Subject: Driverless tow train for parts supply

We fit out parts-supply routes in assembly plants and need about 40 trains a year. Each is a driverless, line-following tow tractor with six lifting E-frame carts, which carry the plants' wheeled trolleys.

Each cart takes one trolley of up to 150 kg. The trolleys are 1,100 mm wide and 800, 960 or 1,000 mm deep, with 230 mm free under the frame. Their castors stay between 200 and 530 mm either side of the middle, and at least 80 mm in from the front and rear edges. They wear out when towed, so they must ride at least 20 mm off the floor. One worker must be able to change any trolley without uncoupling the train.

Floors are level, dry concrete. The full train must do 1 m/s, with a peak pull of 800 N at the drive wheel for starting. The line has U-turns of 3 m radius, and its RFID tags lie 110 mm to its right.

The tractor may be 1,500 mm long with its coupling, 850 mm wide and 900 mm high. It must weigh under 450 kg, for the stacker that unloads it. The carts may be 1,200 mm wide.

Our chargers are 24 V. A battery must last six hours at a mean of 300 W. One person changes it without lifting, from a roller trolley whose deck stands 80 to 90 mm high.

People share the aisles. The full train must stop within 1.2 m from full speed, and by itself before it touches anyone, whether standing or lying. ISO 3691-4 applies.

Our price aim is €60,000 for a complete train. Process and suppliers are up to you.

The designer's answer:

## What six full trolleys ask

I estimate 350 kg for the tractor and 90 kg for each cart. With 900 kg of load that makes 1,790 kg. I size for 1,870 kg, in case the steelwork comes out heavier.

- Rolling at 2%: 1,870 × 9.81 × 0.02 = 370 N.
- Starting at 0.2 m/s² adds 1,870 × 0.2 = 370 N, so 740 N in all.
- Energy: 300 W × 6 h = 1.8 kWh.

## Choices that set the layout

| Question | Chosen | Alternative, and why it loses |
|---|---|---|
| Traction | One steered, driven front wheel and two fixed rear wheels | Two driven wheels with a castor steer by pulling unevenly, so each needs a motor, reducer and brake with reserve over half the train's pull |
| What lifts | Only the centre beam | Lifting the whole frame loads the cranks more, and moves the couplings at every change of a trolley |
| Coupling point | Midway between axles, 968 mm from each | A pin 700 mm behind each axle at the same pitch lets every cart cut in further |
| Battery | Two sealed lead-acid blocks | Lithium costs more, and the weight that it saves isn't needed to stay under 450 kg |

## Six carts round a 3 m bend

The camera follows the line 1,014 mm ahead of the rear axle. On a 3 m circle the first cart's axle settles at a radius of 2.55 m. With the pins midway, the others follow on the same circle. With the pins 700 mm behind the axles, the sixth would settle at √(2.55² − 5 × 1.04) = 1.1 m.

The angle between carts is 2 × atan(968 / 2,554) = 42°, and the drawbar eyes allow 54°. Each cart therefore has a tongue as long as the next cart's drawbar. The first drawbar is longer, 575 mm.

## Force against drive

| Axis | Needed | Given, rated / peak |
|---|---|---|
| Drive wheel, 200 mm | 37 N m rolling, 74 starting | 60 / 80 N m |
| Steering at standstill | 0.6 × 2,110 N × 70 mm / 4 = 22 N m | 40 / 80 N m |
| Cart lift | 175 kg × 9.81 × 0.03 = 52 N m | 70 / 100 N m |

The 750 W motor turns at 3,000 rpm through 30:1, which gives 100 rpm and 1.05 m/s. Its peak of 80 N m gives 800 N at the tread. I estimate 215 kg on this wheel. The hitch, 175 mm high, takes off about 180 N at full pull, which leaves 1.93 kN × 0.6 = 1.16 kN of grip.

Two 6820 bearings stand either side of the tread's middle, so the reducer carries torque only. The wheel hangs from a slewing ring under a 15 mm bridge plate. A 150 W servo turns it through 60:1 and a 22:110 gear pair, at 60°/s.

## Stopping, and who is seen

The 3 N m brake gives 90 N m at the wheel, or 900 N. With rolling drag the train slows at 1,270 / 1,870 = 0.68 m/s². It runs 0.16 m before the brake bites and 0.81 m on it.

A safety scanner behind a slot in the nose has a protective field of 1.4 m at full speed. Its plane lies 311 mm high, because its side rays pass over the drive bridge, whose top is at 291 mm. That misses a person lying down.

## Lifting between the wheels

The beam rests at 221 mm over its rubber strips, 9 mm under the trolley's frame. Four 30 mm cranks swing 72° and raise it 2 × 30 × sin 36° = 35 mm, so the castors hang 26 mm up.

At mid-lift the cranks lie level, in line with both shafts, and the second shaft could turn the wrong way. Two more cranks, a quarter turn ahead, and a rod prevent that. The worm gear locks itself, so the load needs no separate brake.

The beam's pins lie 46 and 94 mm either side of its middle, and 40 and 100 mm at mid-lift. If a trolley's whole load stands on one strip, 150 mm off the middle, the driven shaft carries up to (1,472 × 250 + 245 × 100) / 140 = 2.8 kN, against 1.2 kN with a centred load. The shafts are weakest at the crank pins' holes, so the stress there is to be worked out for that case, and the case tested.

The stop plate screws on in three places for the three trolley depths. Two spring bolts hold the trolley's open side.

## A battery that rolls out

Two 12 V, 100 Ah blocks hold 2.4 kWh, so a shift uses 75%. Their tray runs out sideways on six rollers at 85 mm. Ramps at the sill and 8 mm of room above the tray let it come in from a deck at 80 or 90 mm. A weighted catch stops it 240 mm out, until a hand tips the catch once the trolley stands underneath.

## Made forty times a year

Forty trains don't repay moulds or dies. The price aim therefore leads to flat blanks, short bends, sawn tube and bought drives.

| Pieces | Material | Process and what it asks |
|---|---|---|
| Hull, bulkheads, tray, console | S235, 2.5 to 15 mm | Laser cut, bent, welded; threads in the sheet where it is thick enough |
| Drive bridge, wheel carrier | S235, mostly 15 mm | Laser cut; the slewing ring's seats are machined after welding |
| Spindle, hub, cap, spacers | S355 | Turned; the cap's spline is broached |
| Pinion; sensor gear | 16MnCr5; acetal | Hobbed; pinion hardened |
| Cart tubes | S235 | Sawn square, capped |
| Spine, arms, beam, webs | S235, 5 and 10 mm | Laser cut, bent or reamed, welded |
| Cranks, rod; lift shafts | S355; C45 | Laser cut and reamed; sawn and cross drilled |
| Tray guides | HDPE | Sawn strip |
| Gear guards | PA12 | Nylon powder printing, as cups with no mould |
| Skirts, strips, buffers | EPDM | Laser cut flat, bonded |

Motors, reducers, bearings, rear and cart wheels, rollers, batteries, sensors, switches and safety relay are bought.

## Leads that steer and lift

The wheel's leads are clamped on the bridge and on the carrier. Between the clamps they lie in a free coil and hang through the ring's bore, which takes up the 90° each way. The brake-release cable runs down the steering axis. On each cart the sensor leads hang in a bow under the beam. A plugged lead from each vehicle to the next carries power, data and the stop loop down the train.

## Assembly and service

1. Weld and coat the frames, then fit rollers, rear wheels, hitch and sensors.
2. Build the drive unit on the bench, raise it into the hull from below and bolt it from above.
3. Add steering gear, electrics and the fitted-out console, then roll in the battery.
4. Build the carts, drop in the hitch pins and plug in the leads.

For a new tyre the drive unit comes out downward. The console's hatch opens on the controls' wiring and the steering.

## Check against the brief

| Target | Verdict |
|---|---|
| 6 × 150 kg at 1 m/s | Met by calculation: 1.05 m/s, 37 of 60 N m |
| 800 N peak pull | Met: 80 N m / 0.1 m; grip to be tested |
| Castors 20 mm up | 26 mm with the carts level; upright play in the couplings lets a badly loaded cart tip, and the play of every second coupling adds up. Eye bushes of 32 mm would leave 8 mm of play, and the last cart's castors could sink 530 × 3 × 8 / 968 = 13 mm. The bushes of 38 mm leave 2 mm, so the castors sink 530 × 3 × 2 / 968 = 3 mm and hang 26 − 3 = 23 mm up, less the play in the beam's own bushes, to be tested; coupling up asks more care |
| Three trolley depths, castor lanes | Met: 808, 968 and 1,008 mm between stop plate and bolts; lanes are free from 173 to 545 mm, and castors 80 mm in from the edge clear the spine by 15 mm |
| Change any trolley while coupled | Met: only the beam moves |
| 3 m U-turn | Met: 42° of 54°; the carts run 0.45 m inside the line |
| Tags 110 mm to the right | Met on straights; **missed** in a 3 m bend, where the reader runs 0.18 m inside the line, so before release it must move forward abreast of the camera, where the nose must make room for it |
| Tractor 1,500 × 850 × 900 mm | Met: 1,348 × 736 × 783 mm, over rails, coupling and stop button |
| Cart width 1,200 mm | Met: 1,073 mm |
| Under 450 kg | Met by estimate: 350 kg; to be weighed |
| 24 V, six hours at 300 W | Met on nominal capacity, 1.8 of 2.4 kWh; blocks aged to 80% keep 1.92 kWh, less what a six-hour discharge costs, so the maker's six-hour figure must settle whether larger blocks are needed; to be tested with aged blocks |
| Battery change by one person | Deck heights met; effort to be tested |
| Stop within 1.2 m | 0.97 m calculated with 2% drag, but 1.11 m with 1%; to be tested, and a stronger brake fitted if it runs past 1.2 m |
| Stops for a standing person | Ahead of the tractor: to be tested. Beside the carts: **missed**, as they have no detector and cut in on bends; each needs low safety detectors along both sides that stop the train but leave the lifts live for the worker there; their fields are to be worked out and their cost set against the €60,000 |
| Stops for a lying person, ISO 3691-4 | **Missed**: needs a second, low detector, whose place in the nose and field are to be worked out; there is no bumper |
| €60,000 | Not costed, so bought parts and shop hours are to be priced before release; one driven wheel, lead-acid blocks and tool-free sheet work serve it |

Other points stay open. An emergency stop in a tight bend asks much of the rear tyres' grip, so the controller slows for bends, to a speed that is still to be found by test. The steel rim round the tag reader may take part of its field, so its range is to be tested in place, and the window widened if tags are missed. The brake-release knob needs a firm pull, an estimated 65 N.

The model that follows still lacks the nose's low detector, the carts' side detectors and the moved reader. I won't release it until all of these are in.

design.py (build123d, millimetres) builds the pieces and their assembly, and ends with product, the parts list, where each made piece names the folder of its shop programs. Its other words: bodies: what moves as one, the first standing still; joins: how the copies of a body hold; joints: a tree, each at 0 in the pose drawn; stops: copies that meet at the end of a range; loops: pins that close a linkage; couples: gears, screws, belts and cables; rolls: how it runs on the floor; cables: drawn only; order: each copy with the way it comes from, and how far; show: about six seconds of the product at work; along: threaded on before the wire is fixed; carries: the load of its use; yearly: how many are made in a year; spec: the ratings, loads, sizes and flows of such a product; drives: what moves each axis; tools: tool points with their payload; unit: two parts of one bought reducer or screw. Part 1 of 5:

FILE: design.py
"""Line-following tow tractor (a tricycle with one steered drive wheel) and its train of six lifting E-frame carts.

The nose is at y = 0 and faces -y; the vehicle's left side is +x.
"""

from functools import cache
from math import acos, asin, atan2, cos, degrees, hypot, pi, radians, sin, tan

from build123d import *


# ---- Standard sizes
PITCH = {3: 0.5, 4: 0.7, 5: 0.8, 6: 1, 8: 1.25, 10: 1.5, 12: 1.75, 16: 2}
FINE_PITCH = {8: 1, 12: 1, 20: 1.5}
CLEAR = {3: 3.4, 4: 4.5, 5: 5.5, 6: 6.6, 8: 9, 10: 11, 12: 13.5}
CAP_HEAD = {3: 5.5, 4: 7, 5: 8.5, 6: 10, 8: 13, 10: 16, 12: 18}
KEY_FLATS = {3: 2.5, 4: 3, 5: 4, 6: 5, 8: 6, 10: 8, 12: 10}
NUT_FLATS = {5: 8, 6: 10, 10: 16, 12: 18}
HEX_HEAD = {5: 3.5, 10: 6.4, 12: 7.5}
SHOULDER = {6: (10, 4.5, 9.5), 8: (12, 4.5, 9.5), 10: (16, 7, 13), 12: (18, 9, 16)}  # ISO 7379: head, its height, length of the thread
CLINCH = {4: (5.4, 7.9, 2), 6: (8.7, 11, 4)}  # shank, body, height
BLIND = {5: 13, 6: 15}  # depth of blind tapped holes
SINK = 2.24  # head of an ISO 10642 screw, in diameters
LEAD_IN, WELD_PLAY = 0.5, 0.4

# ---- Chassis
NOSE_HALF, HALF_WIDTH, NOSE_TAPER, LENGTH, TAIL_TAPER = 200, 340, 278, 1215, 100
CLEARANCE, BASE_T, DECK, WALL, WALL_R = 30, 15, 427, 5, 6
FLOOR, WALL_TOP, INNER_HALF = CLEARANCE + BASE_T, DECK - WALL, HALF_WIDTH - WALL
PLAN = [(NOSE_HALF, 0), (HALF_WIDTH, NOSE_TAPER), (HALF_WIDTH, LENGTH - TAIL_TAPER), (HALF_WIDTH - TAIL_TAPER, LENGTH)]
SLOT_Z, SLOT_END = (298, 324), 392
PEEP = [(13, 255), (25, 287)]  # window on the scanner's display
RAIL_OUT, RAIL_T, FRONT_RAIL_TOP, REAR_RAIL_TOP = 28, 15, 247, 220
FRONT_RAIL = [(97, 0), (100, -14), (135, -RAIL_OUT), (217, -RAIL_OUT), (HALF_WIDTH + RAIL_OUT, 271), (HALF_WIDTH + RAIL_OUT, 422), (HALF_WIDTH, 450)]
REAR_RAIL = [(HALF_WIDTH, 930), (HALF_WIDTH + RAIL_OUT, 956), (HALF_WIDTH + RAIL_OUT, 1115), (252, LENGTH + RAIL_OUT), (198, LENGTH + RAIL_OUT), (170, LENGTH)]
FRONT_PLATE, FRONT_PLATE_Z, FRONT_PLATE_SCREWS = (320, 136, 4), 131, (300, 114)
FRONT_HOLE = (270, 90)
BAY_Y, BAY_Z = (594, 923), (77, 399)
BAY_MID = sum(BAY_Y) / 2
PANEL, PANEL_AT, PANEL_GAP = (100, 136), (1033, 314), 1.5
PANEL_SCREWS, PANEL_WINDOW = (82, 118), (66, 102)
LID, LID_Y, LID_GAP = (566, 590), 795, 1.5
LID_SCREW_X, LID_SCREW_YS, LID_TAB = 271, (520, BAY_MID, 1060), (50, 36, 8)
LID_NOTCH = (70, 22)  # takes the fingers at the front edge, behind the console
ANTENNA_AT, SOUND_SLOT, SOUND_SLOT_Y = (63, 1118), (80, 8), 1125
BULKHEAD_T, GUSSET, GUSSET_YS = 6, (95, 120), (325, 430)
GROMMET_D, GROMMETS = 30, [(-307, 375), (0, 396)]  # power and signal ways through the bulkheads
BRACKET, BRACKET_Y, BRACKET_FOOT, BRACKET_BOLTS = (160, 255, 4), 115, 40, [(-66, 100), (66, 100)]
SCANNER, SCANNER_Z, SCANNER_SCREWS = (102, 105, 152), 195, (73, 46)
CAMERA, CAMERA_Z, CAMERA_SCREW_X, LENS_Y, CAMERA_WINDOW = (60, 95, 70), 115, 20, 46, (90, 48)
READER, READER_AT, READER_SCREW_X, READER_PAD_T, READER_WINDOW = (70, 70, 36), (-110, 1010), 52, 5, (150, 120)
READER_TONGUE = 20  # two tongues carry the reader, so that the window's steel rim stays clear of its field
STRAP, STRAP_AT = (25, 3), (305, 970)
CHARGE_AT, CHARGE_WINDOW, TRAIN_SOCKET_AT, TRAIN_THREAD = (150, 330), (44, 30), (-60, 280), 20  # in the tail

# ---- Rear wheels and hitch
WHEEL_D, REAR_W, REAR_Y, TRACK = 200, 50, 1060, 480
AXLE_Z = WHEEL_D / 2
FORK, FORK_GAP, FORK_PLAY, AXLE_D = (110, 85, 10), 60, 0.5, 25
FORK_OUT = FORK_GAP / 2 + FORK[2]
REAR_BEARING = (AXLE_D, 52, 15)  # 6205
AXLE_HEAD, AXLE_SOCKET, AXLE_PILOT, AXLE_THREAD = 14, (14, 10), (14.2, 13), 16  # hexagon socket: flats and depth, and the hole drilled for it
SPACER_D, SPACER_BORE, NUT_PLATE = 32, 25.2, (44, 44, 15)
# Turned pieces: where they start, then (diameter, end) of each step outside and inside
REAR_AXLE = (-FORK_OUT - NUT_PLATE[2] - 3, [(AXLE_THREAD, -FORK_OUT + 6), (AXLE_D - 0.04, REAR_W / 2), (SPACER_D, FORK_OUT + AXLE_HEAD)])  # slides in the inner cheek
INNER_SPACER, OUTER_SPACER = ((0, [(SPACER_D, long)], [(SPACER_BORE, long)]) for long in (REAR_W - 2 * REAR_BEARING[2], (FORK_GAP - REAR_W) / 2))
HITCH_Z, HITCH_PLATE, HITCH_BOLTS, HITCH_BACKING = 175, (140, 100, 20), (100, 60), (200, 190, 15)
JAW, JAW_GAP, JAW_REACH, PIN_D, PIN_HOLE, HITCH_SWING = (70, 10), 40, 50, 25, 26, 70
HITCH_Y = LENGTH + HITCH_PLATE[2] + JAW_REACH
JAW_TOP = HITCH_Z + JAW_GAP / 2 + JAW[1]
HITCH_PIN, PIN_EDGE, CLIP_WIRE, CLIP_HOLE, CLIP_Z = (-78, [(PIN_D, 0), (36, 12)]), 2, 3.5, 4, -65

# ---- Steering
STEER_Y, STEER_STOP = 360, 95  # the controller steers 90 degrees each way
WELL_D, BRIDGE_Z, BRIDGE_T, RING_SEAT = 440, 276, 15, (164, 1)  # the seat is spot-faced: diameter, depth
BRIDGE_TOP, RING_TOP = BRIDGE_Z + BRIDGE_T, BRIDGE_Z + RING_SEAT[1]
BRIDGE_HALF, BRIDGE_TIES = 312, [(x, y) for x in (-260, 260) for y in (20, 180)]  # holes for cable ties, which also clamp it on the mill
BRIDGE = [(145, 215), (215, 300), (BRIDGE_HALF, 300), (BRIDGE_HALF, BAY_Y[0] - BULKHEAD_T - 20), (BRIDGE_HALF - 20, BAY_Y[0] - BULKHEAD_T)]
MODULE, RING_TEETH, PINION_TEETH, BACKLASH, STEER_RATIO = 2, 110, 22, 0.15, 60
MESH = MODULE * (RING_TEETH + PINION_TEETH) / 2
PINION_ANGLE, SENSOR_ANGLE = 225, 315
RING_H, RING_STEP, RING_BORE, RING_PILOT, RACE_D, INNER_PCD, OUTER_PCD = 27, 3, 90, 100, 158, 126, 188
CARRIER_TOP = RING_TOP - RING_H - RING_STEP
CARRIER_D, CARRIER_T, CARRIER_STOCK, LUG, DOWEL, DOWEL_HOLE = 214, 12, 15, (30, 180), (8, 20), 7.98
CARRIER_Z = CARRIER_TOP - CARRIER_T
STOP_PIN, STOP_PIN_Z, STOP_R, LIMIT_R, LIMIT_ANGLE = (16, 60), 237, 165, 128, 100  # the lug's edge trips a limit switch at 92 degrees
STOP_ANGLE = STEER_STOP + degrees(asin((LUG[0] + STOP_PIN[0]) / 2 / STOP_R))
SEAT_D, SEAT_SCREWS, SEAT_FLANGE = 50, (62, 62), (76, 76, 8)
PINION_W, PINION_BORE, PINION_KEY, PINION_Z = 22, 14, (5, 9.3), 253  # DIN 6885 keyway: width, reach from the axis
SENSOR_GEAR_W, SENSOR_GEAR_HUB, SENSOR_SHAFT, SENSOR_GEAR_Z, SENSOR_SET_Z = 12, (28, 26), 10, 256, 19
GEAR_D = MODULE * (PINION_TEETH + 2)
PINION = (0, [(GEAR_D, PINION_W)], [(PINION_BORE, PINION_W)])
SENSOR_GEAR = (0, [(GEAR_D, SENSOR_GEAR_W), SENSOR_GEAR_HUB], [(SENSOR_SHAFT, SENSOR_GEAR_HUB[1])])
GUARD_D, GUARD_H, GUARD_WALL, GUARD_GAP, GUARD_EAR_R = 62, 38, 4, 3, 40
STEER_REDUCER_H, STEER_MOTOR_H, STEER_MOTOR_PCD, INPUT_SET_Z = 85, 112, 70, 66

# ---- Drive wheel, along its axle from the middle of the tread
DRIVE_W, HUB_D, HUB_RIM, DRIVE_RATIO = 70, 160, (166, 38), 30  # the tyre's band is pressed on up to the rim
DRIVE_BEARING, BEARING_OUT, PINCH = (100, 125, 13), 27, 0.5  # 6820; retainer and cap stop short of their seats by PINCH, and so clamp the rings
SEAL = (105, 120, 7)
CHEEK_X, CHEEK_T, CHEEK_R, CHEEK_W, CHEEK_BORE, CHEEK_NOTCH = 52, 15, 72, 148, 90, (56, 38)
CHEEK_TAB, CHEEK_TAB_Y = (20, 8), 50
LOOP_Z = 217
CARRIER_LEADS = {"motor": (-17, 0, 12), "release": (0, 0, 5), "encoder": (13, 0, 5), "speed": (13, 8, 5), "brake": (21, 0, 5), "armature": (21, 8, 5)}  # across the clamp, above LOOP_Z, diameter
STAND_AT, STAND_W, STAND_RIM = (159, 430, 347), 90, 15  # where the leads are clamped on the bridge
SHELF, SHELF_X, SHELF_Z = (76, 3), 8, 203  # keeps the leads off the tread
RIB, RIB_Y = (100, 50, 8), 69
MOTOR_X, MOTOR_END, BRAKE_END, ENCODER_END = CHEEK_X + CHEEK_T, 160, 192, 210
FLANGE_D, FLANGE_T, FLANGE_PCD, SPINDLE_BORE = 140, 12, 120, 80
BEARING_GAP = 2 * (BEARING_OUT - DRIVE_BEARING[2])
SPINDLE = (PINCH - BEARING_OUT, [(DRIVE_BEARING[0] - 0.02, BEARING_OUT), (SEAL[0], CHEEK_X - FLANGE_T), (FLANGE_D, CHEEK_X), (CHEEK_BORE - 0.05, CHEEK_X + 5)], [(SPINDLE_BORE, CHEEK_X + 5)])
# The tyre's band closes the bearings' seat by another 0.03. Both fits take 0.02 to 0.046 of their C4 clearance of 0.053 to 0.084
TYRE_FIT, SEAT_FIT = 0.2, 0.01
WHEEL_HUB = (-DRIVE_W / 2, [(HUB_D + TYRE_FIT, DRIVE_W / 2), HUB_RIM], [(DRIVE_BEARING[1] - SEAT_FIT, BEARING_OUT), (SEAL[1], HUB_RIM[1])])
BEARING_SPACER = (0, [(DRIVE_BEARING[1] - 0.2, BEARING_GAP)], [(117, BEARING_GAP)])
SPINDLE_SPACER = (0, [(107, BEARING_GAP)], [(DRIVE_BEARING[0] + 0.2, BEARING_GAP)])
RETAINER_T, RETAINER_PCD, REDUCER_PCD, REDUCER_PILOT, REDUCER_END = 8, 90, 70, 50, MOTOR_X - 0.5
MOTOR_PILOT = (60, 5)  # the spindle centres the reducer, and the reducer the motor
RETAINER = (0, [(SEAL[0], RETAINER_T)], [(REDUCER_PILOT, RETAINER_T)])
CAP_END, CAP_FACE, CAP_FLOOR, CAP_BOSS, CAP_PCD, CAP_SEAT = -68, -51, -43, 44, 143, -DRIVE_W / 2 - PINCH
SPLINES, SPLINE, MOTOR_SHAFT = 6, (21, 25, 5), 14  # ISO 14 spline 6 x 21 x 25: core, outside, width of a tooth
SPLINE_HUB = (21.3, 25.4, 5.1)  # centred by its flanks only, so the wheel's bearings don't load the reducer's
HUB_CAP = (CAP_END, [(CAP_BOSS, CAP_FACE), (HUB_RIM[0], CAP_SEAT), (DRIVE_BEARING[1] - 0.1, -BEARING_OUT)], [(SPLINE_HUB[0], CAP_FLOOR), (116, -BEARING_OUT)])
O_RING, O_GROOVE, O_RING_X = (121, 2.5), 3.4, -31
BRAKE_PCD, ENCODER_PCD = 72, 54
MOTOR_FACE, MOTOR_D, BRAKE_SOCKETS, ENCODER_SOCKETS = MOTOR_X + 10, 100, (23, 34), (6, 16)
# The brake's Bowden cable bends 180 degrees in all and pulls its lever along the motor's axis: 40 N over 24 there ask 65 N at the knob
BOWDEN_R, RELEASE_UP, RELEASE_X, RELEASE_LEVER = 50, LOOP_Z - AXLE_Z, MOTOR_END + 14, (10, 5)
SHEATH_STOP, ADJUSTER = (80, 18, 5), (6, 20, 7)  # the stop's foot, neck and thickness; the adjuster's thread, its length and its head

# ---- Battery tray
TRAY_Z, TRAY_X, TRAY_W, TRAY_H, TRAY_SIDE, TRAY_T, END_T = 85, (-269, 319), 317, 275, 240, 3, 4
TRAY_FACE = TRAY_X[1] + END_T
BATTERY, BATTERY_X, TERMINAL_Y, TERMINAL_H = (169, 306, 215), 84.6, 125, 14
BATTERY_PAD, PAD_FITTED, SIDE_PAD_Z = (280, 30, 6), 4, 150  # foam takes up the blocks' scatter
BATTERY_TOP = TRAY_T + BATTERY[2]
DIVIDER_X, CLAMP_Z = BATTERY_X + BATTERY[0] / 2 + PAD_FITTED, BATTERY_TOP + PAD_FITTED
DIVIDER_FLANGE, CLAMP_BAR, CLAMP_SCREW_X = 38, (420, 30, 6), 196
GUIDE, GUIDE_AT, GUIDE_LEAD, GUIDE_SCREW_XS, GUIDE_SINK = (570, 30, 5), (15, 250), 60, (-220, 0, 220), 0.5  # lines the plug up with its socket
KEEPER, KEEPER_GAP = (570, 20, 10), 8  # keeps the tray from tipping, lets it climb from a trolley as low as the sill, and is bevelled at the mouth like the guides
ROLLER, ROLLER_SPINDLE, ROLLER_XS = (30, 300), 12, range(-230, 246, 95)
ROLLER_Z = TRAY_Z - ROLLER[0] / 2
# A spindle is 4 shorter than the bay. It is screwed to the front bulkhead, and a shoulder screw in its other end slides in the rear one
ROLLER_LONG, ROLLER_PIN, ROLLER_PIN_HOLE = 325, (10, 16, 8), 10.5
SLIDE, SLIDE_RAMP, SLIDE_Y, SLIDE_SCREW_X = (69, 20, TRAY_Z - 1 - FLOOR), (45, 8), 110, 278  # leads the tray from the sill up onto the rollers
CATCH_AT, CATCH_PIVOT, CATCH_NOSE, CATCH_TAIL, CATCH_HEEL, CATCH_T, CATCH_SWING = 85, 14, (20, 83), 90, 24, 15, 35  # meets the lintel when the tray is 240 out
CATCH_RIB, CATCH_RIB_Y, CATCH_SCREW = (300, 30, 10), 3, (12, 16, 10)  # the screw's shoulder, its length, its thread
LIFTING_HOLE, LIFTING_XS, LIFTING_Z = 25, (-225, 265), 212  # for a hoist's hooks
TRAY_STOP, SLIDE_SINK = (100, 65, 10), 1
LOCK_BAR, LOCK_Z, LOCK_SWING, LOCK_NOTCH, LOCK_PIN, KNOB_STUD = (340, 20, 10), 160, 25, (14, 80), (10, 14), 25
PLUG_AT, PLUG_SCREW_Z, PLUG_PIN_Y, FUSE_AT, FUSE_SCREW_Y = (-124, 230), 34, 13, (60, 170), 44
SOCKET_X = -313

# ---- Console, from the middle of its front edge on the deck
CONSOLE_Y, CONSOLE_LONG, CONSOLE_HALF, RUN, RISE = 52, 395, 303, 294, 316
FRONT_HALF, FACET_END, ROOF_HALF, SIDE_KNEE, SKIN = 170, 242, 253, 93, 2.5
FOOT_T, FOOT_W = 5, 33
FOOT_BOLTS, FOOT_LUG = [(100, 31), (190, 150), (215, 215)], (60, 24)  # all plumb under the hatch's opening
CONSOLE_TAB, TAB_BOLT = (40, 30, FOOT_T), (150, CONSOLE_LONG + 15)  # behind the console
FOOT_DOWEL, FOOT_DOWEL_AT, FOOT_DOWEL_HOLES = (5, 10), (283, 300), (4.98, 5.3)  # in deck and foot
HATCH, HATCH_T, HATCH_LIFT = [(159, 22), (251, 292), (232, 397)], 2, 3
HATCH_HOLE, SEAL_T = [(118, 34), (155, 66), (232, 291), (217, 376)], 4
HINGE, HINGE_X, HINGE_Y, HINGE_H, HINGE_AXIS, HINGE_SCREWS, HATCH_SWING = 40, 180, 398.5, 10.5, 9.5, 25, 100
STAY_X, STAY_FOOT, STAY_HEAD, STAY_EYE, STAY_TUBE, STAY_SPARE, STAY_SWING = -125, (70, -25), (290, -10), 16, (12, 190), 2, 22  # pins: up the slope, off the slope
HATCH_RIB, STAY_PLATE_T = [(70, 6), (240, 22), (320, 22), (365, 8)], 6  # up the slope, depth
STUD_AT, STUD_SLOT, RECEPTACLE = (149, 35), (12, 4.8), (20, 14, 2)
STUD_GRIP, STUD_GROOVE = HATCH_T + 0.5, 0.65  # room for the coated hatch between a stud's head and its clip, and the groove's width
CONTROL_Y, CONTROL_HOLE, CONTROL_NOTCH = 350, 22.3, (3.2, 24.1)  # IEC 60947-5-1 panel hole, with its notch against turning
CONTROL_X = {"Isolator": -180, "Mode switch": -102, "Key switch": 0, "Stop button": 104, "Lamp": 176}
START_AT = (340, 164)
BACK_CONTROLS = {"Pendant socket": (-268, 540)}
RELEASE_AT = (STEER_Y - CONSOLE_Y, 50)  # the brake's release knob, in the right cheek abreast of the steering axis
ISOLATOR, ISOLATOR_STUD = (62, 60), (17, 42, 40)  # its body; its M8 studs: aside, ahead, down
LENS, LENS_T, LENS_SCREWS = [(68, 24), (247, 24), (247, 86), (208, 160)], 3, [(90, 31), (239, 32), (207, 149)]
LED_WINDOW = [(96, 39), (232, 39), (232, 84), (202, 141)]
LED_PITCH, LED_TIP, LED_LEVEL, LEAD_PITCH = 15.5, (112, 45), (137, 46), 2.54
LEDS = [(LED_TIP[0] + k * LED_PITCH * cos(pi / 4), LED_TIP[1] + k * LED_PITCH * sin(pi / 4)) for k in range(9)]
LEDS += [(LED_LEVEL[0] + k * LED_PITCH, LED_LEVEL[1]) for k in range(6)]
BOARD_T, BOARD_HOLE, LENS_NUT, LED_PLUG = 1.6, 3.2, 2.4, (205, 72)

# ---- Electrics
BACKPLATE, BACKPLATE_Z, MOUNTS, MOUNT_H = (480, 226, 2), 558, (452, 198), 15
FAN, FAN_AT, FAN_SCREWS = (80, 25), (-165, 502), 71.5
DIN_RAIL, DIN_RAIL_AT, DIN_RAIL_SCREW_X = (300, 35, 7.5), (62, 500), 138  # EN 60715 top-hat rail
OUTPUT_BOARD, OUTPUT_BOARD_AT, OUTPUT_BOARD_SCREWS, STANDOFF_H = (120, 70), (110, 612), (110, 60), 10
OUTPUT_PLUGS = {"Supply": (-42, 22), "Inputs": (-36, -24), "Relay": (-14, -24), "Brake": (-20, 22), "Left": (-4, 22), "Right": (12, 22), "Lamp": (28, 22), "Beeper": (44, 22)}
PORT_D, PORT_H, PORT_PITCH, EAR, EAR_T = 10, 8, 18, 16, 4

# ---- Cart, from where its axle line crosses the train's centre line, on the floor
CARTS, CART_HALF, SPINE_X, RIM_Z, CART_T, CART_R = 6, 650, -470, (195, 290), 5, 6
RIM_FLANGE, FLARE_X, FLARE, FLARE_ANGLE = 100, 455, 95, 20
SPINE_TUBE, BRACE, BRACE_END, TUBE_CAP_T = (80, 40, 4), (40, 40, 3), -73, 3
BEAM_HALF, BEAM_Z, BEAM_SIDE_END, BEAM_END, BEAM_NOSE_HALF = 170, (125, 215), 560, 600, 142
BEAM_ROOT, BEAM_SIDE_START = SPINE_X + 15, SPINE_X + RIM_FLANGE + 5  # clear of the spine and its flange
BEAM_SIDE, BEAM_TAPER = BEAM_Z[1] - BEAM_Z[0] - CART_T - CART_R, (150, 15)  # the flat of its sides; their taper: length, depth at its end
MOUTH_X, MOUTH_HALF, NOSE_BAR_D, NOSE_BAR_X, POST_D, POST_AT = 525, 85, 20, 588, 30, (580, 122)
LATCH_PIN, LATCH_STROKE = 14, 20  # the posts hold the bolts that keep a trolley in
CART_WHEEL_D, CART_WHEEL_W, CART_WHEEL_XS = 160, 50, (-325, 465)
SLEEVE_LONG, CART_CHEEK_T, CART_AXLE_HOLE = 60, 10, 12.5
CHASSIS_TUBE, CHASSIS_Y = (30, 40, 3), 135  # two tubes under the beam join the wheels' cheeks to the spine
CHEEK_XS = (CART_WHEEL_XS[0] + SLEEVE_LONG / 2, CART_WHEEL_XS[1] - SLEEVE_LONG / 2 - CART_CHEEK_T)
CHASSIS_X = (SPINE_X + SPINE_TUBE[0], CHEEK_XS[1] + CART_CHEEK_T)
# Wheels, frame and couplings keep their height: only the beam lifts, on four cranks. It is drawn down, where a trolley with 230 under its frame rolls in over it;
# LIFT_SWING raises it by 35 and carries the trolley 26 above the floor. Two more cranks, a quarter turn ahead, and a rod keep the two shafts in step
LIFT_SHAFT, LIFT_Y, LIFT_Z, THROW, LIFT_SWING = 25, 70, 158, 30, 72
CRANK, CRANK_NOSE, CRANK_PIN, CRANK_PLAY = (44, 20), 28, (8, 40), 0.5
LIFT_BUSH, LINK_BUSH = (28, 35, 1.5, CART_CHEEK_T), (14, 20, 1, 8)  # seat, flange, its thickness, length in the seat
LINK_T, WEB_DEPTHS, WEB_NOTCH, ROD_W = 10, (10, 32), (36, 10), 20  # a web's depth over the tubes and between them, and its notch for the leads
# Shoulder screws: shoulder, its length, thread. The left cheek locates shafts and beam; the right web and the torque arm float 4.5 each way, for the welded frame's scatter
PIVOT_SCREW, FLOAT_SCREW = (12, 12, 10), (12, 20, 10)
TORQUE_SLEEVE = (16, 20, 10)  # comes with the gearmotor, whose arm slides on it: diameter, length, its screw
TORQUE_ARM, LIFT_CASE, LIFT_HUB, WORM_DROP = (90, 10), (90, 15, 85), (40, 13, 105), 50  # case and hub: diameter, from and to, off the right cheek
LIFT_X, LEVER_X = CHEEK_XS[0] + CART_CHEEK_T, CHASSIS_X[1] + LIFT_BUSH[2] + CRANK_PLAY
CRANK_XS = (LIFT_X + LIFT_HUB[2] + 5, CHEEK_XS[1] - CRANK_PLAY - CRANK[1])
SHAFT_X, HUB_PIN_X = (CHEEK_XS[0] - 4, LEVER_X + CRANK[1] - 1), LIFT_X + LIFT_HUB[2] - 10
TROLLEY_SENSOR, TROLLEY_SENSOR_AT, SENSOR_SINK = (12, 30), (520, 80), 0.5  # the two eyes in the beam's nose; they see a trolley that is only part of the way in
HOME_SENSOR, HOME_SENSOR_AT, HOME_SLOT, HOME_SLOT_AT = (12, 22), (70, 28), (50, 10), (-345, 112)  # in the stop plate's upstand, and the way for its lead
LATCH_SENSOR, LATCH_SENSOR_DROP = (8, 30), 14
STATION, STATION_AT, STATION_EAR_T, STATION_BUTTONS = (130, 44, 62), (365, 228), 5, (-40, 5, 43)  # behind the rear arm at the loader's end: stop, raise, lower
PROP, PROP_Z, PROP_XS, LEG_D, LEG_DROP, PROP_SCREW = 30, (145, 275), (-110, -285), 20, 95, (8, 20)  # parking legs at the rear and the front, each with a wing screw
WHEEL_WASHER = (13, 24, 2.5)
STRIP, STRIP_AT, ARM_PAD, ARM_PAD_X = (980, 16, 6), (50, 150), (220, 30, 10), -250
SKIRT_X, SKIRT_KNEE, SKIRT_T, BUFFER, BUFFER_AT = (-290, 505), 370, 3, (35, 35, 6), (-430, 240)
STOP_PLATE_X, STOP_PLATE_W, STOP_PLATE_H, STOP_PLATE_T, STOP_PLATE_SCREW_XS = (-400, -85), 200, 50, 5, (-345, -185)
STOP_PLATE_SHIFTS = (-40, 0, 160)  # its places for trolleys 1000, 960 and 800 deep
LEAD_BAR, DRAWBAR, CART_SWING = 575, 318, 54  # each pin lies midway between two axles, so that the carts track; at CART_SWING their arms nearly meet
PAD, PAD_Z, PAD_BOLTS, DRAWBAR_FLANGE = (140, 110, 12), 235, (76, 76), (110, 110, 10)
DRAWBAR_TUBE, LEAD_TUBE, TUBE_START = (40, 100, 3), (40, 40, 4), 48
EYE_T, EYE_BUSH, HANGER, HANGER_SOCKET = 20, (40, 38), (140, 160, 10), (48, -52)  # the bush has 2 of upright play in its jaw, which keeps the carts level
BUSH, BUSH_FLARE = (0, [EYE_BUSH], [(PIN_HOLE, EYE_BUSH[1])]), (4, 15)  # flared from both ends, so that the eye pitches on its pin by the 3 degrees that its jaw allows
HANDLE_AT, HANDLE, HANDLE_PAD = (-100, 268), (-31, [(12, 0), (25, 222)]), (56, 44, 8)
CART_PITCH = 2 * (DRAWBAR + CART_HALF)
CART_Y = HITCH_Y + LEAD_BAR + CART_HALF
LEAD_LONG, TUBE_LONG = (bar - TUBE_START - PAD[2] - DRAWBAR_FLANGE[2] for bar in (LEAD_BAR, DRAWBAR))
TONGUE_LONG = DRAWBAR - JAW_REACH - 2 * HANGER[2]


# ======== Helpers

SIDES = (1, -1)
ON_BASE = (Align.CENTER, Align.CENTER, Align.MIN)


def both_sides(points):
    return [*points, *((-x, y) for x, y in reversed(points))]


def polar(radius, angle):
    return radius * cos(radians(angle)), radius * sin(radians(angle))


def bolt_circle(d, count, start=0):
    return [polar(d / 2, start + 360 * k / count) for k in range(count)]


def corners(size, at=(0, 0)):
    return [(at[0] + i * size[0] / 2, at[1] + j * size[1] / 2) for i in SIDES for j in SIDES]


def pair(x, at=(0, 0)):
    return [(at[0] + side * x, at[1]) for side in SIDES]


def circles(points, d):
    """Holes in the open sketch."""
    with Locations(*points):
        Circle(d / 2, mode=Mode.SUBTRACT)


def window(x0, x1, y0, y1):
    """A rectangular cut in the open sketch."""
    with Locations((x0, y0)):
        Rectangle(x1 - x0, y1 - y0, align=Align.MIN, mode=Mode.SUBTRACT)


def rod(d, z0, z1, points=((0, 0),), mode=Mode.ADD):
    with Locations(*[(x, y, min(z0, z1)) for x, y in points]):
        Cylinder(d / 2, abs(z1 - z0), align=ON_BASE, mode=mode)


def bore(d, z0, z1, points=((0, 0),)):
    rod(d, z0, z1, points, Mode.SUBTRACT)


def block(size, z0, z1, points=((0, 0),), mode=Mode.ADD):
    with Locations(*[(x, y, min(z0, z1)) for x, y in points]):
        Box(size[0], size[1], abs(z1 - z0), align=ON_BASE, mode=mode)


def countersink(points, z, thread, deeper=0):
    with Locations(*[(x, y, z) for x, y in points]):
        CounterSinkHole(CLEAR[thread] / 2, SINK * thread / 2 + deeper, counter_sink_angle=90)


def hexagon(flats, z):
    with BuildSketch(Plane.XY.offset(z)) as face:
        RegularPolygon(flats / 2, 6, major_radius=False)
    return face.sketch


def contour(start, steps, inside=False, edge=LEAD_IN):
    """Radius and z along a stepped shaft or bore, given as (diameter, z of its end); every open edge is chamfered by edge, or by (across, along)."""
    way, points = (1 if inside else -1), []
    across, along = edge if isinstance(edge, tuple) else (edge, edge)
    for k, (d, end) in enumerate(steps):
        before, after = (steps[j][0] if 0 <= j < len(steps) else d + way for j in (k - 1, k + 1))
        points += [(d / 2 + way * across, start), (d / 2, start + along)] if (before - d) * way > 0 else [(d / 2, start)]
        points += [(d / 2, end - along), (d / 2 + way * across, end)] if (after - d) * way > 0 else [(d / 2, end)]
        start = end
    return points


def turned(start, outside, inside=None, edge=LEAD_IN, flare=None):
    """Half the section of a turned piece."""
    core = contour(start, inside, True, flare or edge) if inside else [(0, start), (0, outside[-1][1])]
    with BuildSketch(Plane.XZ) as half:
        Polygon(*contour(start, outside, edge=edge), *reversed(core), align=None)
    return half.sketch


def fold(plane, at, heading, span, angle, t, r):
    """Adds a bend to sheet that lies under plane: it starts at a point, runs off along heading (0 is +y) and rises by angle."""
    edge = plane.location * Pos(*at) * Rot(0, 0, heading)
    pivot = r if angle > 0 else -r - t
    face = edge * Plane.XZ.location * Pos(sum(span) / 2, -t / 2) * Face.make_rect(span[1] - span[0], t)
    add(Solid.revolve(face, abs(angle), Axis((0, 0, pivot), (angle, 0, 0)).located(edge)))
    return Plane(edge * Pos(0, 0, pivot) * Rot(angle, 0, 0) * Pos(0, 0, -pivot))


def meet(a, b, c):
    """The point that three planes share."""
    m, n, o = a.z_dir, b.z_dir, c.z_dir
    return (n.cross(o) * m.dot(a.origin) + o.cross(m) * n.dot(b.origin) + m.cross(n) * o.dot(c.origin)) / m.dot(n.cross(o))


def mitre(a, b):
    return Plane(meet(a, b, Plane((0, 0, 0), z_dir=a.z_dir.cross(b.z_dir))), z_dir=b.z_dir - a.z_dir)


def trimmed(plane, limits, t=SKIN):
    """The corners of a square-edged plate that lies under plane and inside all limits."""
    limits = [limit.offset(min(0, t * limit.z_dir.dot(plane.z_dir))) for limit in limits]
    return [tuple(plane.to_local_coords(meet(plane, a, b)))[:2] for a, b in zip(limits, limits[1:] + limits[:1])]


def gear_face(teeth):
    """Involute teeth of 20 degrees, the first on +x."""
    pitch = MODULE * teeth / 2
    base, root, tip = pitch * cos(radians(20)), pitch - 1.25 * MODULE, pitch + MODULE
    roll = lambda r: degrees(tan(acos(min(base / r, 1))) - acos(min(base / r, 1)))
    half = lambda r: degrees((pi * MODULE - BACKLASH) / 4 / pitch) + roll(pitch) - roll(r)
    with BuildSketch() as face:
        with BuildLine():
            for k in range(teeth):
                at = lambda r, side, step=0: polar(r, 360 * (k + step) / teeth + side * half(r))
                for side in SIDES:
                    ThreePointArc(at(max(base, root), side), at(pitch, side), at(tip, side))
                    if base > root:
                        Line(at(root, side), at(base, side))
                RadiusArc(at(tip, 1), at(tip, -1), tip)
                RadiusArc(at(root, -1, 1), at(root, 1), root)
        make_face()
    return face.sketch


# ======== Places

def facing(origin, axis, x_dir=None):
    """A place whose z runs along axis; on upright faces its y points up."""
    return Plane(origin, x_dir or Vector(0, 0, 1).cross(Vector(axis)), axis).location


def ahead(y):
    return facing((0, y, 0), (0, -1, 0))


def astern(y):
    return facing((0, y, 0), (0, 1, 0))


def abeam(x, side=1):
    return facing((x, 0, 0), (side, 0, 0))


def flipped(side, t):
    """A flat piece as it lies on the left, or turned over for the right."""
    return Location() if side > 0 else Pos(0, 0, t) * Rot(0, 180, 0)


def spread(place, points, z=0):
    return [place * Pos(x, y, z) for x, y in points]


def in_mesh(angle):
    """The turn at which a pinion standing at angle meshes with the ring."""
    return Rot(0, 0, angle + 180 - 180 / PINION_TEETH + angle * RING_TEETH / PINION_TEETH)


OVER = Rot(180, 0, 0)
CONSOLE = Pos(0, CONSOLE_Y, DECK)
SLOPE_ANGLE, SLOPE_LONG = degrees(atan2(RISE, RUN)), hypot(RUN, RISE)
LEAN = degrees(atan2(CONSOLE_HALF - ROOF_HALF, RISE - 2 * SKIN - SIDE_KNEE))
SLOPE, ROOF = Plane(Rot(SLOPE_ANGLE, 0, 0)), Plane.XY.offset(RISE)
BACK, LOWER, UNDERSIDE = Plane(astern(CONSOLE_LONG)), Plane(abeam(CONSOLE_HALF)), Plane(OVER)
UPPER = Plane(LOWER.location * Pos(0, SIDE_KNEE) * Rot(-LEAN, 0, 0))
FACETS = {side: Plane(facing((side * FRONT_HALF, 0, 0), (side * FACET_END, FRONT_HALF - CONSOLE_HALF, 0))) for side in SIDES}
FACET = FACETS[1]
ON_SLOPE, ON_ROOF = CONSOLE * SLOPE.location, CONSOLE * ROOF.location
ON_HATCH = ON_SLOPE * Pos(0, 0, HATCH_LIFT + HATCH_T)
ON_FACET = {side: CONSOLE * FACETS[side].location for side in SIDES}
CONTROLS = {name: ON_ROOF * Pos(x, CONTROL_Y) for name, x in CONTROL_X.items()}
CONTROLS["Start button"] = CONSOLE * UPPER.location * Pos(*START_AT) * Rot(0, 0, -90)
CONTROLS["Brake release"] = CONSOLE * abeam(-CONSOLE_HALF, -1) * Pos(-RELEASE_AT[0], RELEASE_AT[1]) * Rot(0, 0, 90)
CONTROLS |= {name: astern(CONSOLE_Y + CONSOLE_LONG) * Pos(-x, z) * Rot(0, 0, -90) for name, (x, z) in BACK_CONTROLS.items()}
HINGES = [ON_SLOPE * Pos(side * HINGE_X, HINGE_Y) for side in SIDES]
FIXED_SCREWS, LEAF_SCREWS = ([p for side in SIDES for p in pair(HINGE_SCREWS / 2, (side * HINGE_X, HINGE_Y + way * HINGE_SCREWS / 2))] for way in SIDES)
STUDS = pair(STUD_AT[0], (0, STUD_AT[1]))
HINGE_PIN = Vector(HINGE_Y, HINGE_AXIS)
STAY_SHUT, STAY_OPEN = ((HINGE_PIN + (Vector(STAY_HEAD) - HINGE_PIN).rotate(Axis.Z, -swing) - Vector(STAY_FOOT)).length for swing in (0, HATCH_SWING))
STAY_STROKE, STAY_PLATE_X = STAY_OPEN - STAY_SHUT, STAY_X - STAY_EYE / 2 - STAY_PLATE_T
STAY = ON_SLOPE * facing((STAY_X, *STAY_FOOT), (0, STAY_HEAD[0] - STAY_FOOT[0], STAY_HEAD[1] - STAY_FOOT[1]), (1, 0, 0))
CONSOLE_BOLTS, FOOT_DOWELS = both_sides([*FOOT_BOLTS, TAB_BOLT]), both_sides([FOOT_DOWEL_AT])
CONSOLE_BACK = CONSOLE_Y + CONSOLE_LONG
ON_BACKPLATE = ahead(CONSOLE_BACK - SKIN - MOUNT_H - BACKPLATE[2])
MOUNT_POINTS, FAN_POINTS = corners(MOUNTS, (0, BACKPLATE_Z)), corners((FAN_SCREWS, FAN_SCREWS), FAN_AT)
FRONT_BULKHEAD, REAR_BULKHEAD = ahead(BAY_Y[0] - BULKHEAD_T), astern(BAY_Y[1] + BULKHEAD_T)
LID_SCREWS = [p for y in LID_SCREW_YS for p in pair(LID_SCREW_X, (0, y))]
SLIDE_SCREWS, STRAP_SCREWS = [(SLIDE_SCREW_X, BAY_MID + side * SLIDE_Y) for side in SIDES], both_sides([STRAP_AT])
ROLLER_POINTS = [(x, ROLLER_Z) for x in ROLLER_XS]
ROLLERS = spread(ahead(BAY_Y[0] + ROLLER_LONG / 2), ROLLER_POINTS)
SCANNER_POINTS, CAMERA_POINTS = corners(SCANNER_SCREWS, (0, SCANNER_Z + 45)), pair(CAMERA_SCREW_X, (0, CAMERA_Z))
STEER = Pos(0, STEER_Y)
PINION_AT, SENSOR_AT = polar(MESH, PINION_ANGLE), polar(MESH, SENSOR_ANGLE)
STOP_POINTS = [polar(STOP_R, 90 + side * STOP_ANGLE) for side in SIDES]
LIMIT_POINTS = [polar(LIMIT_R, 90 + side * LIMIT_ANGLE) for side in SIDES]
GEARMOTOR, SENSOR = (STEER * Pos(*at, BRIDGE_TOP) for at in (PINION_AT, SENSOR_AT))
GUARD_EARS = [polar(GUARD_EAR_R, side * 45) for side in SIDES]
GUARDS = [Pos(*polar(MESH, angle)) * Rot(0, 0, angle) for angle in (PINION_ANGLE, SENSOR_ANGLE)]
GUARD_POINTS = [tuple(place.position)[:2] for guard in GUARDS for place in spread(guard, GUARD_EARS)]
STEER_MOTOR, INPUT_SET = GEARMOTOR * Pos(0, 0, STEER_REDUCER_H), facing((0, 0, INPUT_SET_Z), (1, 0, 0))
DRIVE = facing((0, STEER_Y, AXLE_Z), (1, 0, 0))
MOTOR_BOLTS = bolt_circle(FLANGE_PCD, 6, 60)  # the first two also hold the sheath stop
ON_SHEATH_STOP = DRIVE * Pos(0, RELEASE_UP, MOTOR_FACE)
STAND = ahead(STAND_AT[1]) * Pos(STAND_AT[0], STAND_AT[2] + CARRIER_Z - LOOP_Z)
REAR_WHEELS = [facing((side * TRACK / 2, REAR_Y, AXLE_Z), (-side, 0, 0)) for side in SIDES]
TRAY = Pos(0, BAY_MID, TRAY_Z)
TRAY_BACK = TRAY * abeam(TRAY_X[0] - END_T)
ON_CLAMP = TRAY * Pos(0, 0, CLAMP_Z + CLAMP_BAR[2])
CATCH = ON_CLAMP * ahead(CATCH_RIB_Y) * Pos(CATCH_AT, CATCH_PIVOT)
BAY_WALLS = [facing((GUIDE_AT[0], y, GUIDE_AT[1]), (0, side, 0), (1, 0, 0)) for y, side in zip(BAY_Y, SIDES)]
LOCK = facing((TRAY_FACE, BAY_MID, LOCK_Z), (1, 0, 0))
LOCK_STOP = tuple(Vector(60, (LOCK_BAR[1] + LOCK_PIN[0]) / 2).rotate(Axis.Z, LOCK_SWING))[:2]
PLUG_POINTS = [(PLUG_AT[0], PLUG_AT[1] + side * PLUG_SCREW_Z) for side in SIDES]
SOCKET = astern(BAY_Y[0]) * Pos(-SOCKET_X, TRAY_Z + PLUG_AT[1])
CART_PLACES = [Pos(0, CART_Y + k * CART_PITCH) for k in range(CARTS)]
PIN_PLACES = [Pos(0, HITCH_Y)] + [cart * Pos(0, CART_PITCH / 2) for cart in CART_PLACES]
CART_WHEELS = [facing((x, 0, CART_WHEEL_D / 2), (-1 if x > 0 else 1, 0, 0)) for x in CART_WHEEL_XS]
LATCHES = [Pos(POST_AT[0], side * POST_AT[1], BEAM_Z[1] - CART_T) for side in SIDES]
LIFT_AXES = [abeam(0) * Pos(y, LIFT_Z) for y in (-LIFT_Y, LIFT_Y)]  # the driven shaft and the idler
CRANK_TURN, CRANK_EYE = Rot(0, 0, 90 - LIFT_SWING / 2), Pos(0, -THROW)
SHAFTS, LIFT = [axis * CRANK_TURN for axis in LIFT_AXES], LIFT_AXES[0] * Pos(0, 0, LIFT_X)
CRANKS = [[*(shaft * Pos(0, 0, x) for x in CRANK_XS), shaft * Pos(0, 0, LEVER_X + CRANK[1]) * Rot(0, 180, -90)] for shaft in SHAFTS]  # on each: right, left, and the rod's
PIVOTS = [[right * CRANK_EYE * Pos(0, 0, CRANK[1]), left * CRANK_EYE * OVER, lever * CRANK_EYE * OVER] for right, left, lever in CRANKS]  # where their shoulder screws seat
PIVOT_SCREWS = (FLOAT_SCREW, PIVOT_SCREW, PIVOT_SCREW)
LINK_FACES = [[pivot * Pos(0, 0, (long + LINK_T - LINK_BUSH[2]) / 2) for pivot, (_, long, _) in zip(pivots, PIVOT_SCREWS)] for pivots in PIVOTS]  # under the bushes' flanges
WEB_XS = (LINK_FACES[0][0].position.X - LINK_T, LINK_FACES[0][1].position.X)
WEB_EYES = [(pivots[0].position.Y, pivots[0].position.Z - BEAM_Z[1] + CART_T) for pivots in PIVOTS]
ROD = abeam(LINK_FACES[0][2].position.X - LINK_T) * Pos(PIVOTS[0][2].position.Y + LIFT_Y, PIVOTS[0][2].position.Z)
TROLLEY_SENSORS = [Pos(TROLLEY_SENSOR_AT[0], side * TROLLEY_SENSOR_AT[1], BEAM_Z[1]) * OVER for side in SIDES]
ON_UPSTAND = abeam(STOP_PLATE_X[0] + STOP_PLATE_T, -1) * Pos(-HOME_SENSOR_AT[0], HOME_SENSOR_AT[1])
HOME = Pos(0, 0, BEAM_Z[1]) * ON_UPSTAND
IN_LATCH = facing((-LATCH_PIN / 2 - 1, 0, -LATCH_SENSOR_DROP), (-1, 0, 0))
ON_STATION = astern(CART_HALF) * Pos(-STATION_AT[0], STATION_AT[1])
STATION_SCREWS = pair((STATION[0] + EAR) / 2)
STATION_TOP, STATION_PORT = facing((0, STATION[1] / 2, STATION[2] - 24), (0, 1, 0), (1, 0, 0)), facing((STATION[0] / 2, -13, STATION[2] / 2), (1, 0, 0))
PROPS = [Pos(x, side * (CART_HALF + BRACE[0] + PROP / 2)) for x, side in zip(PROP_XS, SIDES)]
PROP_CLAMP = facing((0, 0, PROP_Z[0] + 11), (-1, 0, 0))
ON_HANGER = astern(CART_HALF) * Pos(0, RIM_Z[1] - HANGER[1] / 2)
TRAIN_SOCKETS = [astern(LENGTH) * Pos(-TRAIN_SOCKET_AT[0], TRAIN_SOCKET_AT[1])] + [cart * ON_HANGER * Pos(*HANGER_SOCKET, HANGER[2]) for cart in CART_PLACES]

# Bought electrics: place, size of the case, columns and rows of sockets, screws through its ears (none: it clips on the rail)
ON_RAIL = ON_BACKPLATE * Pos(0, DIN_RAIL_AT[1], DIN_RAIL[2])

UNITS = {
    "Controller": (ON_BACKPLATE * Pos(-108, 614), (160, 96, 50), (6, 3), 4),
    "Traction drive": (FRONT_BULKHEAD * Pos(168, 356), (144, 100, 40), (6, 2), 4),
    "Steering drive": (FRONT_BULKHEAD * Pos(-190, 350), (110, 80, 35), (4, 2), 4),
    "First contactor": (FRONT_BULKHEAD * Pos(-62, 338), (40, 70, 50), (1, 3), 2),
    "Second contactor": (FRONT_BULKHEAD * Pos(28, 338), (40, 70, 50), (1, 3), 2),
    "Beeper": (REAR_BULKHEAD * Pos(80, 340), (50, 50, 35), (1, 1), 2),
    "Charge socket": (ahead(LENGTH - WALL) * Pos(*CHARGE_AT), (50, 40, 60), (2, 1), 2),
    "Terminal strip": (ON_RAIL * Pos(-36, 0), (62, 76, 42), (3, 3), 0),
    "Fuse block": (ON_RAIL * Pos(17, 0), (40, 80, 58), (2, 4), 0),
    "Converter": (ON_RAIL * Pos(60, 0), (40, 90, 90), (1, 4), 0),
    "Radio": (ON_RAIL * Pos(106, 0), (35, 90, 80), (1, 4), 0),
    "Safety relay": (ON_RAIL * Pos(156, 0), (54, 110, 96), (3, 6), 0),
    "Precharge relay": (ON_RAIL * Pos(197, 0), (22, 80, 58), (1, 3), 0),
}


def unit_holes(unit):
    _, (w, h, _), _, screws = UNITS[unit]
    return corners((w + EAR, h - EAR)) if screws == 4 else pair((w + EAR) / 2)


def unit_screws(*units):
    return [place for unit in units for place in spread(UNITS[unit][0], unit_holes(unit), EAR_T)]


def unit_taps(*units):
    """Where the units' screws enter their wall, as x and z."""
    return [(place.position.X, place.position.Z) for place in unit_screws(*units)]


def unit_ports(unit):
    columns, rows = UNITS[unit][2]
    return [((i - (columns - 1) / 2) * PORT_PITCH, ((rows - 1) / 2 - j) * PORT_PITCH) for j in range(rows) for i in range(columns)]


FRONT_UNITS, REAR_UNITS = ("Traction drive", "Steering drive", "First contactor", "Second contactor"), ("Beeper",)
RAIL_UNITS = ("Terminal strip", "Fuse block", "Converter", "Radio", "Safety relay", "Precharge relay")


# ======== Chassis

@cache
def plan(inset=0):
    """The body seen from above."""
    with BuildSketch() as face:
        Polygon(*both_sides(PLAN), align=None)
        fillet(face.vertices(), WALL_R + WALL)
        if inset:
            offset(amount=-inset)
    return face.sketch


def rail_face(points):
    with BuildSketch() as face:
        Polygon(*points, (NOSE_HALF / 2, (points[0][1] + points[-1][1]) / 2), align=None)
        fillet([v for v in face.vertices() if any(hypot(v.X - x, v.Y - y) < 1 for x, y in points[1:-1])], 15)
    return face.sketch


@cache
def console_plan(inset):
    """The room inside the console at the top of its foot."""
    level = Plane.XY.offset(FOOT_T)
    walls = [wall.offset(-SKIN) for wall in (SLOPE, FACET, LOWER, BACK)]
    with BuildSketch() as face:
        Polygon(*both_sides([tuple(meet(level, a, b))[:2] for a, b in zip(walls, walls[1:])]), align=None)
        if inset:
            offset(amount=-inset, kind=Kind.INTERSECTION)
        fillet(face.vertices(), 5)
    return face.sketch


@cache
def console_opening():
    """The way through foot and deck, with the lugs for the bolts."""
    with BuildSketch() as face:
        add(console_plan(FOOT_W))
        with Locations((0, STEER_Y - CONSOLE_Y + INNER_PCD / 2 - 10)):
            RectangleRounded(100, 30, 8)  # lets a driver reach the slewing ring's bolts
        for x, y in both_sides(FOOT_BOLTS[1:]):
            with Locations((x + FOOT_LUG[0] / 2 * x / abs(x), y)):
                SlotCenterToCenter(*FOOT_LUG, mode=Mode.SUBTRACT)
    return face.sketch


def make_base_plate():
    with BuildPart() as plate:
        with BuildSketch():
            add(plan())
            add(rail_face(FRONT_RAIL))
            add(mirror(rail_face(FRONT_RAIL), Plane.YZ, mode=Mode.PRIVATE))
            circles([(0, STEER_Y)], WELL_D)
            with Locations(*pair(TRACK / 2, (0, REAR_Y))):
                RectangleRounded(FORK_GAP, WHEEL_D + 8, 8, mode=Mode.SUBTRACT)
            for at, size in (((0, LENS_Y), CAMERA_WINDOW), (READER_AT, READER_WINDOW)):
                with Locations(at):
                    RectangleRounded(*size, 8, mode=Mode.SUBTRACT)  # camera and tag reader look through
            reach = READER_WINDOW[0] / 2 - READER_SCREW_X
            with Locations(*pair(READER_SCREW_X + reach / 2, READER_AT)):
                SlotCenterToCenter(reach, READER_TONGUE)
            circles(BRACKET_BOLTS, 8)
            circles(SLIDE_SCREWS, 6)
            circles(pair(READER_SCREW_X, READER_AT) + STRAP_SCREWS, 5)
        extrude(amount=BASE_T)
    return plate.part


def wall_section(y0, y1, z):
    with BuildSketch(Plane.XY.offset(z)) as section:
        add(plan())
        add(plan(WALL), mode=Mode.SUBTRACT)
        with Locations((0, (y0 + y1) / 2)):
            Rectangle(2 * HALF_WIDTH + 2, y1 - y0, mode=Mode.INTERSECT)
    return section.sketch


def make_brow():
    """The band over the scanner's slot; its ends are butt welded to the nose wall and ground flush."""
    with BuildPart() as brow:
        extrude(wall_section(-1, SLOT_END, SLOT_Z[1]), WALL_TOP - SLOT_Z[1])
    return brow.part


def make_nose_wall():
    with BuildPart() as wall:
        extrude(wall_section(-1, BAY_Y[0], FLOOR), WALL_TOP - FLOOR)
        block((2 * HALF_WIDTH + 2, 2 * SLOT_END), SLOT_Z[0], WALL_TOP, mode=Mode.SUBTRACT)
        with BuildSketch(Plane.XZ) as front:
            Polygon(*both_sides(PEEP), align=None)
            fillet(front.vertices(), 3)
            with Locations((0, FRONT_PLATE_Z)):
                RectangleRounded(*FRONT_HOLE, 10)
            with Locations(*corners(FRONT_PLATE_SCREWS, (0, FRONT_PLATE_Z))):
                Circle(5 / 2)
        extrude(amount=-WALL, mode=Mode.SUBTRACT)
    return wall.part


def make_tail_wall():
    with BuildPart() as wall:
        extrude(wall_section(BAY_Y[0], LENGTH + 1, FLOOR), WALL_TOP - FLOOR)
        with BuildSketch(Plane.YZ.offset(HALF_WIDTH)):
            with Locations((BAY_MID, sum(BAY_Z) / 2)):
                Rectangle(BAY_Y[1] - BAY_Y[0], BAY_Z[1] - BAY_Z[0])
            with Locations(PANEL_AT):
                RectangleRounded(PANEL[0] + 2 * PANEL_GAP, PANEL[1] + 2 * PANEL_GAP, 4)
        extrude(amount=-WALL, mode=Mode.SUBTRACT)
        with BuildSketch(Plane.XZ.offset(-LENGTH)):
            with Locations(*corners(HITCH_BOLTS, (0, HITCH_Z))):
                Circle(CLEAR[12] / 2)
            with Locations(CHARGE_AT):
                RectangleRounded(*CHARGE_WINDOW, 4)
            with Locations(*unit_taps("Charge socket")):
                Circle(4 / 2)
            with Locations(TRAIN_SOCKET_AT):
                Circle(TRAIN_THREAD / 2)
        extrude(amount=WALL, mode=Mode.SUBTRACT)
    return wall.part


def make_top_plate():
    with BuildPart() as plate:
        with BuildSketch():
            add(plan())
            with Locations((0, CONSOLE_Y)):
                add(console_opening(), mode=Mode.SUBTRACT)
                circles(CONSOLE_BOLTS, 5)
                circles(FOOT_DOWELS, FOOT_DOWEL_HOLES[0])
            with Locations((0, LID_Y)):
                RectangleRounded(LID[0] + 2 * LID_GAP, LID[1] + 2 * LID_GAP, 8, mode=Mode.SUBTRACT)
            with Locations((0, SOUND_SLOT_Y)):
                SlotOverall(*SOUND_SLOT, mode=Mode.SUBTRACT)
            circles([ANTENNA_AT], 12.4)
        extrude(amount=WALL)
    return plate.part


def make_deck_lid():
    with BuildPart() as lid:
        with BuildSketch():
            RectangleRounded(*LID, 7)
            with Locations((0, -LID[1] / 2)):
                RectangleRounded(LID_NOTCH[0], 2 * LID_NOTCH[1], 10, mode=Mode.SUBTRACT)
        extrude(amount=WALL)
        countersink([(x, y - LID_Y) for x, y in LID_SCREWS], WALL, 5)
    return lid.part


def make_lid_tab():
    with BuildPart() as tab:
        with BuildSketch():
            with Locations((LID_TAB[0] / 2 - 12, 0)):
                RectangleRounded(*LID_TAB[:2], 4)
            circles([(0, 0)], 5)
        extrude(amount=LID_TAB[2])
    return tab.part


def bulkhead(notch_way, roller_hole, taps):
    """Notched for the battery's lock bar, which swings out of it along notch_way."""
    with BuildPart() as plate:
        with BuildSketch():
            with Locations((0, (FLOOR + WALL_TOP) / 2)):
                Rectangle(2 * INNER_HALF, WALL_TOP - FLOOR)
            rest = LOCK_Z - notch_way * LOCK_BAR[1] / 2
            window(INNER_HALF - LOCK_NOTCH[0], INNER_HALF, *sorted((rest, rest + notch_way * LOCK_NOTCH[1])))
            circles(GROMMETS, GROMMET_D)
            circles(ROLLER_POINTS, roller_hole)
            circles(taps, 5)
            circles([(GUIDE_AT[0] + x, GUIDE_AT[1]) for x in GUIDE_SCREW_XS], 4)
        extrude(amount=BULKHEAD_T)
    return plate.part


def make_front_bulkhead():
    return bulkhead(-1, CLEAR[8], unit_taps(*FRONT_UNITS) + [(SOCKET_X, TRAY_Z + z) for _, z in PLUG_POINTS])


def make_rear_bulkhead():
    return bulkhead(1, ROLLER_PIN_HOLE, unit_taps(*REAR_UNITS))


def make_drive_bridge(seat=True):
    """Its seats are machined after welding."""
    with BuildPart() as bridge:
        with BuildSketch():
            Polygon(*both_sides([(x, y - STEER_Y) for x, y in BRIDGE]), align=None)
            circles([(0, 0)], RING_PILOT)
            circles(bolt_circle(INNER_PCD, 6), CLEAR[10])
            circles([PINION_AT, SENSOR_AT], SEAT_D)
            circles(corners(SEAT_SCREWS, PINION_AT) + corners(SEAT_SCREWS, SENSOR_AT), 6)
            circles(STOP_POINTS, STOP_PIN[0] + WELD_PLAY)
            circles(GUARD_POINTS, 5)
            circles(LIMIT_POINTS, 12)
            circles(BRIDGE_TIES, CLEAR[6])
        extrude(amount=BRIDGE_T)
        if seat:
            bore(RING_SEAT[0], 0, RING_SEAT[1])
    return bridge.part


def make_stop_pin():
    return round_bar(*STOP_PIN)


def clamp_face(lip=0):
    """The cable clamp's section; its flat top lies on y = 0."""
    w, h = CHEEK_NOTCH
    with BuildSketch() as face:
        RectangleRounded(w + 2 * lip, 2 * (h + lip), 12 + lip)
        window(-w, w, 0, 2 * h)
    return face.sketch


def make_cable_stand():
    foot = BRIDGE_TOP - STAND.position.Z
    with BuildPart() as stand:
        with BuildSketch() as face:
            Polygon(*both_sides([(STAND_W / 2, foot), (STAND_W / 2, STAND_RIM)]), align=None)
            fillet(face.vertices().group_by(Axis.Y)[-1], 10)
            add(clamp_face(), mode=Mode.SUBTRACT)
        extrude(amount=CHEEK_T)
    return stand.part


def make_gusset():
    with BuildPart() as gusset:
        with BuildSketch():
            Polygon((0, 0), (0, -GUSSET[1]), (-10, -GUSSET[1]), (-GUSSET[0], -10), (-GUSSET[0], 0), align=None)
        extrude(amount=BULKHEAD_T)
    return gusset.part


def rub_rail(points):
    with BuildPart() as rail:
        with BuildSketch():
            add(rail_face(points))
            add(plan(), mode=Mode.SUBTRACT)
        extrude(amount=RAIL_T)
    return rail.part


def make_front_rail():
    return rub_rail(FRONT_RAIL)


def make_rear_rail():
    return rub_rail(REAR_RAIL)


def flat_plate(size, r, holes=(), d=0):
    """A rectangular plate with rounded corners and holes of one size."""
    with BuildPart() as plate:
        with BuildSketch():
            RectangleRounded(*size[:2], r)
            if holes:
                circles(holes, d)
        extrude(amount=size[2])
    return plate.part


def make_front_plate():
    return flat_plate(FRONT_PLATE, 3, corners(FRONT_PLATE_SCREWS), CLEAR[5])


def make_service_panel():
    with BuildPart() as panel:
        with BuildSketch():
            RectangleRounded(*PANEL, 3)
        extrude(amount=WALL)
        countersink(corners(PANEL_SCREWS), WALL, 4)
    return panel.part


def make_panel_frame():
    with BuildPart() as frame:
        with BuildSketch():
            RectangleRounded(PANEL[0] + 24, PANEL[1] + 24, 5)
            RectangleRounded(*PANEL_WINDOW, 8, mode=Mode.SUBTRACT)
            circles(corners(PANEL_SCREWS), 4)
        extrude(amount=WALL)
    return frame.part


def make_sensor_bracket():
    w, h, t = BRACKET
    with BuildPart() as bracket:
        with BuildSketch(Plane.XZ):
            Polygon(*both_sides([(w / 2, 2 * t), (w / 2, 40), (SCANNER[0] / 2, 100), (SCANNER[0] / 2, h)]), align=None)
            circles([(x, z - FLOOR) for x, z in SCANNER_POINTS + CAMERA_POINTS], CLEAR[5])
            circles([(0, CAMERA_Z + 20 - FLOOR)], 16)
        extrude(amount=-t)
        fold(Plane.XZ, (0, 2 * t), 180, (-w / 2, w / 2), 90, t, t)
        with BuildSketch():
            with Locations((0, -t)):
                Rectangle(w, BRACKET_FOOT - t, align=(Align.CENTER, Align.MAX))
            circles([(x, y - BRACKET_Y) for x, y in BRACKET_BOLTS], CLEAR[8])
        extrude(amount=t)
    return bracket.part


def make_reader_pad():
    return flat_plate((*(size + 10 for size in READER_WINDOW), READER_PAD_T), 4, pair(READER_SCREW_X), CLEAR[5])


# ======== Rear wheels and hitch

def fork_cheek(journal):
    w, h, t = FORK
    with BuildPart() as cheek:
        with BuildSketch() as face:
            foot = FLOOR - AXLE_Z
            Polygon(*both_sides([(w / 2, foot), (28, foot + h)]), align=None)
            fillet(face.vertices().group_by(Axis.Y)[-1], 20)
            circles([(0, 0)], journal + FORK_PLAY)
        extrude(amount=t)
    return cheek.part


def make_outer_fork_cheek():
    return fork_cheek(AXLE_D)


def make_inner_fork_cheek():
    return fork_cheek(SPACER_D)


def lathe_piece(start, outside, inside=None, edge=LEAD_IN, flare=None):
    with BuildPart() as piece:
        revolve(turned(start, outside, inside, edge, flare), Axis.Z)
    return piece.part
